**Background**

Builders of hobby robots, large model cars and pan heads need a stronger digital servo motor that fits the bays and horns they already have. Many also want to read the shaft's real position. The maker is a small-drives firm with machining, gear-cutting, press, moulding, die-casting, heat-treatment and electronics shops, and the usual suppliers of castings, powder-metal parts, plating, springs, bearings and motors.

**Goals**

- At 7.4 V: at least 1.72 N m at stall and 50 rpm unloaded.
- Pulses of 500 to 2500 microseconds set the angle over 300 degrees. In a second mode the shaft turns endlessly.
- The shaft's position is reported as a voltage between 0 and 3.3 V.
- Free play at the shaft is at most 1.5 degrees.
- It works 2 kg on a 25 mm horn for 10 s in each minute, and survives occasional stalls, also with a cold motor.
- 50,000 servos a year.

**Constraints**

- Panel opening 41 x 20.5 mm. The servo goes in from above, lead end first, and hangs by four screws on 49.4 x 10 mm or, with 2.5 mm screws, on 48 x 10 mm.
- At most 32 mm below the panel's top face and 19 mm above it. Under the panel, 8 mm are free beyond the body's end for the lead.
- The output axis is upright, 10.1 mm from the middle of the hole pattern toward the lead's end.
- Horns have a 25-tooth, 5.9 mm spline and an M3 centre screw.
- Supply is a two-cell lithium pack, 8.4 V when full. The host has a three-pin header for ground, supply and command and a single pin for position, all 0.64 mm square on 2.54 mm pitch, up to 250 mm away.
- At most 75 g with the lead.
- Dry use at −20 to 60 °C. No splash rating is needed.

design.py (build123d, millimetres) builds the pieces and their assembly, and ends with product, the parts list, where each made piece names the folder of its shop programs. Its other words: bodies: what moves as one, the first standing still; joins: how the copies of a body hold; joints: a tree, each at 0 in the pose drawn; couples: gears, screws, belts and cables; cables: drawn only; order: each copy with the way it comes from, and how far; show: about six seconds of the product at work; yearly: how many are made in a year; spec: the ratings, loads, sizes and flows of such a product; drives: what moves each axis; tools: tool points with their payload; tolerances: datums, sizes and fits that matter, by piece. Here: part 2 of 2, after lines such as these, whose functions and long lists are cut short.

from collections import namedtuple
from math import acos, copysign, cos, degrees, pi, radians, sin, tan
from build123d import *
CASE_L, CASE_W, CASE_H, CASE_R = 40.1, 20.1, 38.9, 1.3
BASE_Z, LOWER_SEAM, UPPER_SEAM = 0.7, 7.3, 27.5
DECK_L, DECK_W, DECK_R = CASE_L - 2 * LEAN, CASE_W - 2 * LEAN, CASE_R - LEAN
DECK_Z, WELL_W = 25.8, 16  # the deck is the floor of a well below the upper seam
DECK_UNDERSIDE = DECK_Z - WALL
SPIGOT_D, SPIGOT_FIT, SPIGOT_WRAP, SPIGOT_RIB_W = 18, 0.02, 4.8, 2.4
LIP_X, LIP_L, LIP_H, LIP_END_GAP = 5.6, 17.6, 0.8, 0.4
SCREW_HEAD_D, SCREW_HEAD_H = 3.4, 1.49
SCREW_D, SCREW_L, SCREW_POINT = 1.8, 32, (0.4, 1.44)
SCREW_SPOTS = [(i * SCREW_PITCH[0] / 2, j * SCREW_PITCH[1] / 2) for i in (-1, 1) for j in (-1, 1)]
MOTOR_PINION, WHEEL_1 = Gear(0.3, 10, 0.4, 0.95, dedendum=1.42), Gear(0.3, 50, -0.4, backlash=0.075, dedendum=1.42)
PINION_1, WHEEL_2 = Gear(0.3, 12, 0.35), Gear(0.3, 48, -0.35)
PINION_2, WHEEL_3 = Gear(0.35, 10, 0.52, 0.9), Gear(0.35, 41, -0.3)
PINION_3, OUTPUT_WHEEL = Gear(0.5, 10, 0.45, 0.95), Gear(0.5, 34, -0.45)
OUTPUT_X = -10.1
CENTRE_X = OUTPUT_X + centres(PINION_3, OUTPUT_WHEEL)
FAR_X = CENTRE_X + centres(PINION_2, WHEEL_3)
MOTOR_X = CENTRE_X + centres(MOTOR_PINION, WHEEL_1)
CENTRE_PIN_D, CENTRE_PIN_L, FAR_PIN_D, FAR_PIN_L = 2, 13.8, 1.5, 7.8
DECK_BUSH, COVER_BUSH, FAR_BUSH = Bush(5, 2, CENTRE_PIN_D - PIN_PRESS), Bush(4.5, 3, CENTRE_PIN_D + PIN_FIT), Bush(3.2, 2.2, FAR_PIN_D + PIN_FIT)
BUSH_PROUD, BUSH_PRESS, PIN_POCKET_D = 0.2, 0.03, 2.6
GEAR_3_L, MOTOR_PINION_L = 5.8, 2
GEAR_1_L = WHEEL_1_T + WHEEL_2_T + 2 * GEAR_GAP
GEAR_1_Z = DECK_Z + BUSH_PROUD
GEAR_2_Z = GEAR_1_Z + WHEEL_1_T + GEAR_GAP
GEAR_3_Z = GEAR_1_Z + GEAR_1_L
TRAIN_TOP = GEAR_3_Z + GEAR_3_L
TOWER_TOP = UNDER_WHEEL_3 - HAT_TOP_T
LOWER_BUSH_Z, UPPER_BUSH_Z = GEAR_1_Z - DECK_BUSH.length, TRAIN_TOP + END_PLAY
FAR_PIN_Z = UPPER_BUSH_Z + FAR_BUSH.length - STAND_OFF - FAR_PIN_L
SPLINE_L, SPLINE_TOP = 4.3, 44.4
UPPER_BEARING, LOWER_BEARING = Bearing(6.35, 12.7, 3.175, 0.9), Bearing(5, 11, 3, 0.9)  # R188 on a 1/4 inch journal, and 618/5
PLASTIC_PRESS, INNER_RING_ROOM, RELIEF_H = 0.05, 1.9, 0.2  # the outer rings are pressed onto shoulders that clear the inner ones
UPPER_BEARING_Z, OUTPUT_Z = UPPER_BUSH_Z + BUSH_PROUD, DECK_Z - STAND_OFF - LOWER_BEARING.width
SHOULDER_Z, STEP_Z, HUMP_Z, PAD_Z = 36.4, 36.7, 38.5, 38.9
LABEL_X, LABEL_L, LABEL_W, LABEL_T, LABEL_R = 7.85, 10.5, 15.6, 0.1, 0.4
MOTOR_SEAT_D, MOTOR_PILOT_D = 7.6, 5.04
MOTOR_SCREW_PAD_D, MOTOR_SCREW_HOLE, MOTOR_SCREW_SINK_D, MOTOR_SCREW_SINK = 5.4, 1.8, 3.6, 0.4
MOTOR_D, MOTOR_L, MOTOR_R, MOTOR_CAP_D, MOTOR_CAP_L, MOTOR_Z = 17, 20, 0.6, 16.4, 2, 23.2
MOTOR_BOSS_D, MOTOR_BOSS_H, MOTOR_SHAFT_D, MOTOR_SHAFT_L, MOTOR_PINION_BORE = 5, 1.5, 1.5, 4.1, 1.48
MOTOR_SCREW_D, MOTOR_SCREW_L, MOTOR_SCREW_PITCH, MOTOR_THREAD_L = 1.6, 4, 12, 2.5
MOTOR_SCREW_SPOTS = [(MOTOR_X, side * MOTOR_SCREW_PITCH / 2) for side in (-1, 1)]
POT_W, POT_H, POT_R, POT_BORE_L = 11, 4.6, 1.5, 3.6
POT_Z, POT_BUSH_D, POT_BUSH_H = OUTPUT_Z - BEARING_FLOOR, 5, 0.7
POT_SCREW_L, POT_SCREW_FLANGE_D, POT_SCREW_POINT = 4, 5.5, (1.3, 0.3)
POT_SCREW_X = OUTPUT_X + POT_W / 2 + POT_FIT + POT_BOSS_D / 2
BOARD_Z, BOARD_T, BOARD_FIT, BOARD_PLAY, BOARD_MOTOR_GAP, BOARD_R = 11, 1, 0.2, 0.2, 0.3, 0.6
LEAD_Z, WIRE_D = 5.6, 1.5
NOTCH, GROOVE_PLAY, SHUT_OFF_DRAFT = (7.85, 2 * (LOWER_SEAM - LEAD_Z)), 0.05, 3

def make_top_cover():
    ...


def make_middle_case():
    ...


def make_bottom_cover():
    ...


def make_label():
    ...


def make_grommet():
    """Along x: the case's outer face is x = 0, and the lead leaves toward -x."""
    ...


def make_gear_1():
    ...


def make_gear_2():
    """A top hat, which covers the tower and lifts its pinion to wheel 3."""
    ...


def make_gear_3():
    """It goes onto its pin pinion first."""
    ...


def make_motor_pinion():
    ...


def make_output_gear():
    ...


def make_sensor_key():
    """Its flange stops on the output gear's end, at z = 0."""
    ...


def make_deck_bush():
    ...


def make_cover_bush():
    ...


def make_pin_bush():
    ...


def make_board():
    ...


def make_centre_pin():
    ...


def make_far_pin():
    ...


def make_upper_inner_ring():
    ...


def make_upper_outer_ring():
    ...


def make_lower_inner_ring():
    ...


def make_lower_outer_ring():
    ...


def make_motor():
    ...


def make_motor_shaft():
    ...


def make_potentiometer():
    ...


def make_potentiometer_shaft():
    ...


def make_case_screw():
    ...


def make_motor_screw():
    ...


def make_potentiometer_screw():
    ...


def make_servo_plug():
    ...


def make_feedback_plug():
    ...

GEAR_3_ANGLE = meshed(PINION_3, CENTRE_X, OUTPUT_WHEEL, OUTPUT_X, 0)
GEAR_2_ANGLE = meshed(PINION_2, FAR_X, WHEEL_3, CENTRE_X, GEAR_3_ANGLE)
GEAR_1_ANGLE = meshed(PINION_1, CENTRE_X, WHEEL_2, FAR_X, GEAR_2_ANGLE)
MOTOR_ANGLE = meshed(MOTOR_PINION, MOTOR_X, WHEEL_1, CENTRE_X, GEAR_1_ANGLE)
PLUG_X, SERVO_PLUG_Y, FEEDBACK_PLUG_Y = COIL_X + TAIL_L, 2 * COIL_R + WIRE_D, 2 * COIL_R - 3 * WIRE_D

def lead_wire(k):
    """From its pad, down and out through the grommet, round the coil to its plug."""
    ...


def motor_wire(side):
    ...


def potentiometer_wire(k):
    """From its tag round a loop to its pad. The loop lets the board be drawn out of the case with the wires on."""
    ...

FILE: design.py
if __name__ == "__main__":
    case_screw, motor_screw = make_case_screw(), make_motor_screw()
    assembly = Compound(children=[
        Location() * make_middle_case(),  # Middle case-1
        Location() * make_top_cover(),  # Top cover-1
        Location() * make_bottom_cover(),  # Bottom cover-1
        Location((LABEL_X, 0, PAD_Z)) * make_label(),  # Label-1
        Location((-CASE_L / 2 - GROOVE_PLAY, 0, LEAD_Z)) * make_grommet(),  # Grommet-1
        *[Location((x, y, SCREW_HEAD_H), (180, 0, 0)) * case_screw for x, y in SCREW_SPOTS],  # Case screw
        Location((CENTRE_X, 0, LOWER_BUSH_Z)) * make_deck_bush(),  # Deck bush-1
        Location((CENTRE_X, 0, UPPER_BUSH_Z)) * make_cover_bush(),  # Cover bush-1
        Location((FAR_X, 0, UPPER_BUSH_Z)) * make_pin_bush(),  # Pin bush-1
        Location((CENTRE_X, 0, LOWER_BUSH_Z)) * make_centre_pin(),  # Centre pin-1
        Location((FAR_X, 0, FAR_PIN_Z)) * make_far_pin(),  # Far pin-1
        Location((MOTOR_X, 0, MOTOR_Z)) * make_motor(),  # Motor-1
        Location((MOTOR_X, 0, MOTOR_Z)) * make_motor_shaft(),  # Motor shaft-1
        *[Location((x, y, DECK_Z - MOTOR_SCREW_SINK)) * motor_screw for x, y in MOTOR_SCREW_SPOTS],  # Motor screw, thread lock
        Location((MOTOR_X, 0, MOTOR_Z + MOTOR_SHAFT_L - MOTOR_PINION_L), MOTOR_ANGLE) * make_motor_pinion(),  # Motor pinion-1
        Location((CENTRE_X, 0, GEAR_1_Z), GEAR_1_ANGLE) * make_gear_1(),  # First gear-1
        Location((FAR_X, 0, GEAR_2_Z), GEAR_2_ANGLE) * make_gear_2(),  # Second gear-1
        Location((CENTRE_X, 0, TRAIN_TOP), (180, 0, -GEAR_3_ANGLE)) * make_gear_3(),  # Third gear-1
        Location((OUTPUT_X, 0, OUTPUT_Z)) * make_output_gear(),  # Output gear-1
        Location((OUTPUT_X, 0, OUTPUT_Z)) * make_sensor_key(),  # Sensor key-1
        Location((OUTPUT_X, 0, UPPER_BEARING_Z)) * make_upper_inner_ring(),  # Upper bearing inner ring-1
        Location((OUTPUT_X, 0, UPPER_BEARING_Z)) * make_upper_outer_ring(),  # Upper bearing outer ring-1
        Location((OUTPUT_X, 0, OUTPUT_Z)) * make_lower_inner_ring(),  # Lower bearing inner ring-1
        Location((OUTPUT_X, 0, OUTPUT_Z)) * make_lower_outer_ring(),  # Lower bearing outer ring-1
        Location((OUTPUT_X, 0, POT_Z)) * make_potentiometer(),  # Potentiometer-1
        Location((OUTPUT_X, 0, POT_Z)) * make_potentiometer_shaft(),  # Potentiometer shaft-1
        Location((POT_SCREW_X, 0, POT_Z - POT_H), (180, 0, 0)) * make_potentiometer_screw(),  # Potentiometer screw-1
        Location((0, 0, BOARD_Z)) * make_board(),  # Control board-1
        Location((PLUG_X, SERVO_PLUG_Y, 0), 180) * make_servo_plug(),  # Servo plug-1
        Location((PLUG_X, FEEDBACK_PLUG_Y, 0), 180) * make_feedback_plug(),  # Feedback plug-1
    ])

CASE_PLASTIC = {"material": "PA6-GF30", "finish": "#1d1e22 plastic"}
GEAR_STEEL = {"material": "case-hardening steel 16MnCr5", "finish": "steel"}
BUSH_BRASS = {"material": "brass C360", "finish": "brass"}
MOTOR = "brushed DC motor 17 x 20, 7.4 V, 16800 rpm, stall 0.013 N m at 3.5 A"
POTENTIOMETER = "servo potentiometer 11 mm, 5k linear, endless, 330 deg track"
UPPER_BALLS, LOWER_BALLS = "ball bearing R188, open, 6.35 x 12.7 x 3.175", "ball bearing 618/5, open, 5 x 11 x 3"
Z, FROM_BELOW = [0, 0, 1], [0, 0, -1]
TRAVEL = 300  # in servo mode
# Every mesh has one of its gears on the centre pin, so both mouldings are gauged from that pin's seat, and each centre distance holds within 0.06.
# In each mould one insert forms the bearing's seat and the spigot or its bore, which keeps the two concentric
SEAT_POSITION = 0.12
BEARING_SEAT_BAND = [-0.06, PLASTIC_PRESS]  # no seat is larger than its ring

product = {
    "name": "Digital hobby servo, standard size, 17.5 kg cm, with position feedback",
    "yearly": 50000,
    "pieces": {
        "Middle case": {"folder": "middle_case", **CASE_PLASTIC},
        "Top cover": {"folder": "top_cover", **CASE_PLASTIC},
        "Bottom cover": {"folder": "bottom_cover", **CASE_PLASTIC},
        "Label": {"folder": "label", "material": "PET", "finish": "#0e0e10 plastic"},
        "Grommet": {"folder": "grommet", "material": "TPE", "finish": "black rubber"},
        "Deck bush": {"folder": "deck_bush", **BUSH_BRASS},
        "Cover bush": {"folder": "cover_bush", **BUSH_BRASS},
        "Pin bush": {"folder": "pin_bush", **BUSH_BRASS},
        "Motor pinion": {"folder": "motor_pinion", "material": "alloy steel 42CrMo4", "finish": "steel"},
        "First gear": {"folder": "first_gear", **GEAR_STEEL},
        "Second gear": {"folder": "second_gear", **GEAR_STEEL},
        "Third gear": {"folder": "third_gear", **GEAR_STEEL},
        "Output gear": {"folder": "output_gear", **GEAR_STEEL, "finish": "nickel"},
        "Sensor key": {"folder": "sensor_key", "material": "PA6", "finish": "white plastic"},
        "Control board": {"folder": "control_board", "material": "FR4", "finish": "green plastic"},
        "Case screw": {"bought": f"TAPPING {SCREW_D}x{SCREW_L}", "finish": "blackened steel"},
        "Motor screw, thread lock": {"bought": f"ISO7045 M{MOTOR_SCREW_D}x{MOTOR_SCREW_L}"},
        "Potentiometer screw": {"bought": f"washer-head screw for plastics {SCREW_D} x {POT_SCREW_L}", "material": "steel", "finish": "zinc steel", "grams": 0.25,
                                "threads": [{"male": True, "d": SCREW_D, "pitch": -0.6, "from": [0, 0, 0], "to": [0, 0, -POT_SCREW_L]}]},
        "Centre pin": {"bought": f"needle roller {CENTRE_PIN_D} x {CENTRE_PIN_L}, DIN 5402", "material": "hardened steel, 60 HRC", "finish": "ground steel", "grams": 0.34},
        "Far pin": {"bought": f"needle roller {FAR_PIN_D} x {FAR_PIN_L}, DIN 5402", "material": "hardened steel, 60 HRC", "finish": "ground steel", "grams": 0.11},
        "Upper bearing inner ring": {"bought": UPPER_BALLS, "material": "steel", "finish": "steel", "grams": 0.5},
        "Upper bearing outer ring": {"bought": UPPER_BALLS, "material": "steel", "finish": "steel", "grams": 1.1},
        "Lower bearing inner ring": {"bought": LOWER_BALLS, "material": "steel", "finish": "steel", "grams": 0.35},
        "Lower bearing outer ring": {"bought": LOWER_BALLS, "material": "steel", "finish": "steel", "grams": 0.8},
        "Motor": {"bought": MOTOR, "material": "steel", "finish": "zinc steel", "grams": 21,
                  "threads": [{"male": False, "d": MOTOR_SCREW_D, "pitch": 0.35, "from": [0, y, 0], "to": [0, y, -MOTOR_THREAD_L]} for _, y in MOTOR_SCREW_SPOTS]},
        "Motor shaft": {"bought": MOTOR, "material": "steel", "finish": "steel", "grams": 0.4},
        "Potentiometer": {"bought": POTENTIOMETER, "material": "PBT", "finish": "#1f7a5a plastic", "grams": 1.2},
        "Potentiometer shaft": {"bought": POTENTIOMETER, "material": "brass", "finish": "brass", "grams": 0.3},
        "Servo plug": {"bought": "JR servo plug, 3 ways, 2.54 mm, keyed, crimped on 300 mm of 22 AWG ribbon", "material": "PA66", "finish": "black plastic", "grams": 0.7},
        "Feedback plug": {"bought": "plug, 1 way, 2.54 mm, crimped on 300 mm of 22 AWG wire", "material": "PA66", "finish": "black plastic", "grams": 0.25},
    },
    # The far pin counts with the case, though it lies free in its seats and may creep round. The bearings' inner rings are slide fits,
    # and keep with the shaft by friction alone
    "bodies": {
        "case": ["Middle case-1"],
        "output": ["Output gear-1", "Upper bearing inner ring-1", "Lower bearing inner ring-1", "Sensor key-1", "Potentiometer shaft-1"],
        "gear 3": ["Third gear-1"],
        "gear 2": ["Second gear-1"],
        "gear 1": ["First gear-1"],
        "rotor": ["Motor shaft-1", "Motor pinion-1"],
    },
    "joins": [
        ["Label-1", "Top cover-1", "glue"],  # self-adhesive
        # The bushes are drawn smooth, and hold by a straight knurl
        ["Deck bush-1", "Middle case-1", "press"],
        ["Cover bush-1", "Top cover-1", "press"],
        ["Pin bush-1", "Top cover-1", "press"],
        ["Centre pin-1", "Deck bush-1", "press"],
        ["Motor pinion-1", "Motor shaft-1", "press"],
        ["Sensor key-1", "Output gear-1", "press"],
        ["Potentiometer shaft-1", "Sensor key-1", "press"],
        ["Upper bearing outer ring-1", "Top cover-1", "press"],
        ["Lower bearing outer ring-1", "Middle case-1", "press"],
    ],
    "joints": [
        # Nothing stops the shaft. In motor mode it turns without end, and the potentiometer isn't read. In servo mode 500 to 2500 microseconds
        # set it over 300 degrees, within the potentiometer's track; the joint has the wider of the two ranges
        {"name": "output", "type": "hinge", "on": "case", "moves": "output", "at": [OUTPUT_X, 0, UPPER_BEARING_Z], "axis": Z},
        {"name": "gear 3", "type": "hinge", "on": "case", "moves": "gear 3", "at": [CENTRE_X, 0, GEAR_3_Z + GEAR_3_L / 2], "axis": Z},
        {"name": "gear 2", "type": "hinge", "on": "case", "moves": "gear 2", "at": [FAR_X, 0, (TOWER_TOP + TRAIN_TOP) / 2], "axis": Z},
        {"name": "gear 1", "type": "hinge", "on": "case", "moves": "gear 1", "at": [CENTRE_X, 0, GEAR_1_Z + GEAR_1_L / 2], "axis": Z},
        {"name": "rotor", "type": "hinge", "on": "case", "moves": "rotor", "at": [MOTOR_X, 0, MOTOR_Z], "axis": Z},
    ],
    "couples": [
        {"follows": "gear 3", "drive": "output", "ratio": -OUTPUT_WHEEL.teeth / PINION_3.teeth, "between": ["Third gear-1", "Output gear-1"]},
        {"follows": "gear 2", "drive": "gear 3", "ratio": -WHEEL_3.teeth / PINION_2.teeth, "between": ["Second gear-1", "Third gear-1"]},
        {"follows": "gear 1", "drive": "gear 2", "ratio": -WHEEL_2.teeth / PINION_1.teeth, "between": ["First gear-1", "Second gear-1"]},
        {"follows": "rotor", "drive": "gear 1", "ratio": -WHEEL_1.teeth / MOTOR_PINION.teeth, "between": ["Motor pinion-1", "First gear-1"]},
    ],
    # A cold one gives 0.013 x 279 x 0.9^4 = 2.4 N m; gears, pins and bearings are sized for that, and it is the load in spec.
    "drives": [{"joint": "output", "by": ["Motor-1", "Motor shaft-1"], "rated": 0.55, "peak": 1.72, "speed": 360, "brake": False}],
    "tools": [{"on": "Output gear-1", "at": [OUTPUT_X, 0, SPLINE_TOP], "payload_kg": 2}],
    # Rails: VBAT, 7.4 V (4 to 8.4) and 3.5 A at stall, from the host by the red and black 22 AWG wires and the three-way plug;
    #     +3V3, 15 mA, from the board's regulator U2, for the controller, the potentiometer and the current amplifier.
    # Motor: H-bridge Q1, Q2, Q4 and Q5, its high sides driven push-pull by Q7 and Q8, by two 24 AWG wires from pads M1.
    #     Shunt R11 limits the current to 3.5 A and cuts it back after 8 s near stall; thermistor R13, beside the motor's can, stops the drive at 80 C.
    # Potentiometer: ground, wiper and +3V3 by three wires from pads RV1; the wiper goes to the controller's input PA1.
    # Command: white wire, through R1 to the controller's timer. Feedback: from the wiper through R2, by the yellow wire to the single plug.
    # There is no brake, fan, fuse or stop button: the host has to guard the supply, and to cut it for an emergency stop.
    # The control loop, the two limits and the shorting of the motor through the bridge, when the command is lost or a limit stops the drive,
    # are firmware, which isn't part of this design
    "cables": [*map(lead_wire, range(4)), *map(motor_wire, (-1, 1)), *map(potentiometer_wire, (-1, 0, 1))],
    "order": [
        {"put": ["Middle case-1"]},
        # All that goes in before the board is pressed or screwed fast, so the case can be turned at will until then.
        {"put": ["Lower bearing inner ring-1", "Lower bearing outer ring-1"], "from": Z, "travel": 10},
        {"group": "centre pin", "steps": [{"put": ["Deck bush-1"]}, {"put": ["Centre pin-1"], "from": Z, "travel": 5}]},
        {"put": ["@centre pin"], "from": Z, "travel": 10},
        # An anvil pin backs the shaft through the motor's open rear boss while the pinion is pressed on
        {"group": "motor", "steps": [{"put": ["Motor-1", "Motor shaft-1"]}, {"put": ["Motor pinion-1"], "from": Z, "travel": 5}]},
        {"put": ["@motor"], "from": FROM_BELOW, "travel": 26},
        {"put": ["Motor screw, thread lock-1", "Motor screw, thread lock-2"], "from": Z, "travel": 18},
        # The potentiometer comes with its three wires soldered on, and set to mid-travel
        {"put": ["Potentiometer-1", "Potentiometer shaft-1"], "from": FROM_BELOW, "travel": 34},
        {"put": ["Potentiometer screw-1"], "from": FROM_BELOW, "travel": 26},
        # The lead, with its plugs on, is threaded through the grommet, and all nine wires are soldered to the board before it is stowed.
        # So grommet and plugs really come in with the board, and the bottom cover's notch closes round the grommet
        {"put": ["Control board-1"], "from": FROM_BELOW, "travel": 12},
        {"group": "bottom cover", "steps": [{"put": ["Bottom cover-1"]}, {"put": ["Grommet-1"], "from": Z, "travel": 10}]},
        {"put": ["@bottom cover"], "from": FROM_BELOW, "travel": 12},
        # It now stands on its bottom cover, and the whole train drops in from above.
        {"put": ["Far pin-1"], "from": Z, "travel": 12},
        {"put": ["First gear-1"], "from": Z, "travel": 14},
        {"put": ["Second gear-1"], "from": Z, "travel": 14},
        {"group": "output", "steps": [{"put": ["Output gear-1"]}, {"put": ["Sensor key-1"], "from": FROM_BELOW, "travel": 6}]},
        {"put": ["@output"], "from": Z, "travel": 18},
        {"put": ["Third gear-1"], "from": Z, "travel": 18},
        {"group": "top cover", "steps": [
            {"put": ["Top cover-1"]},
            {"put": ["Cover bush-1", "Pin bush-1"], "from": FROM_BELOW, "travel": 14},
            {"put": ["Upper bearing inner ring-1", "Upper bearing outer ring-1"], "from": FROM_BELOW, "travel": 14},
        ]},
        # Teeth, pins and bearings are greased before the cover goes on; the grease isn't drawn
        {"put": ["@top cover"], "from": Z, "travel": 20},
        # One gripper holds the closed stack by its two covers, and turns it over for the screws.
        {"put": [f"Case screw-{n}" for n in range(1, 5)], "from": FROM_BELOW, "travel": 36},
        {"put": ["Label-1"], "from": Z, "travel": 8},
        {"put": ["Servo plug-1", "Feedback plug-1"], "from": [1, 0, 0], "travel": 10},
    ],
    "show": [
        {"move": {"output": TRAVEL / 2}, "seconds": 1},
        {"move": {"output": -TRAVEL / 2}, "seconds": 1.7},
        {"move": {"output": 0}, "seconds": 1},
        {"move": {"output": 720}, "seconds": 2.3, "steady": True},
    ],
    "tolerances": {
        "Middle case": {"datums": [[0, (DECK_W + SPIGOT_D) / 4, UPPER_SEAM], [CENTRE_X, 0, LOWER_BUSH_Z + DECK_BUSH.length / 2], [LIP_X, (SPIGOT_D - SPIGOT_FIT) / 2, UPPER_SEAM + LIP_H / 4]],
                        "features": [{"at": [OUTPUT_X, 0, UPPER_SEAM + LIP_H / 4], "d": SPIGOT_D - SPIGOT_FIT, "position": SEAT_POSITION},
                                     {"at": [OUTPUT_X, 0, OUTPUT_Z + LOWER_BEARING.width / 2], "d": LOWER_BEARING.d - PLASTIC_PRESS, "size": BEARING_SEAT_BAND, "position": SEAT_POSITION},
                                     {"at": [FAR_X, 0, (FAR_PIN_Z + TOWER_TOP) / 2], "d": FAR_BUSH.bore, "position": SEAT_POSITION},
                                     {"at": [MOTOR_X, 0, DECK_UNDERSIDE], "d": MOTOR_PILOT_D, "position": SEAT_POSITION}]},
        "Top cover": {"datums": [[0, (DECK_W + SPIGOT_D) / 4, UPPER_SEAM], [CENTRE_X, 0, UPPER_BUSH_Z + COVER_BUSH.length / 2], [LIP_X, SPIGOT_D / 2, UPPER_SEAM + LIP_H / 4]],
                      "features": [{"at": [OUTPUT_X, 0, UPPER_SEAM + LIP_H / 4], "d": SPIGOT_D, "position": SEAT_POSITION},
                                   {"at": [OUTPUT_X, 0, UPPER_BEARING_Z + UPPER_BEARING.width / 2], "d": UPPER_BEARING.d - PLASTIC_PRESS, "size": BEARING_SEAT_BAND, "position": SEAT_POSITION},
                                   {"at": [FAR_X, 0, UPPER_BUSH_Z + FAR_BUSH.length / 2], "d": FAR_BUSH.d - BUSH_PRESS, "position": SEAT_POSITION}]},
    },
    # The watts are those at rated load; stalled, it draws 26
    "spec": {"grams": 65, "volts": 7.4, "watts": 9, "celsius": [-20, 60], "loads": [{"joint": "output", "newton_metres": 2.4}]},
}
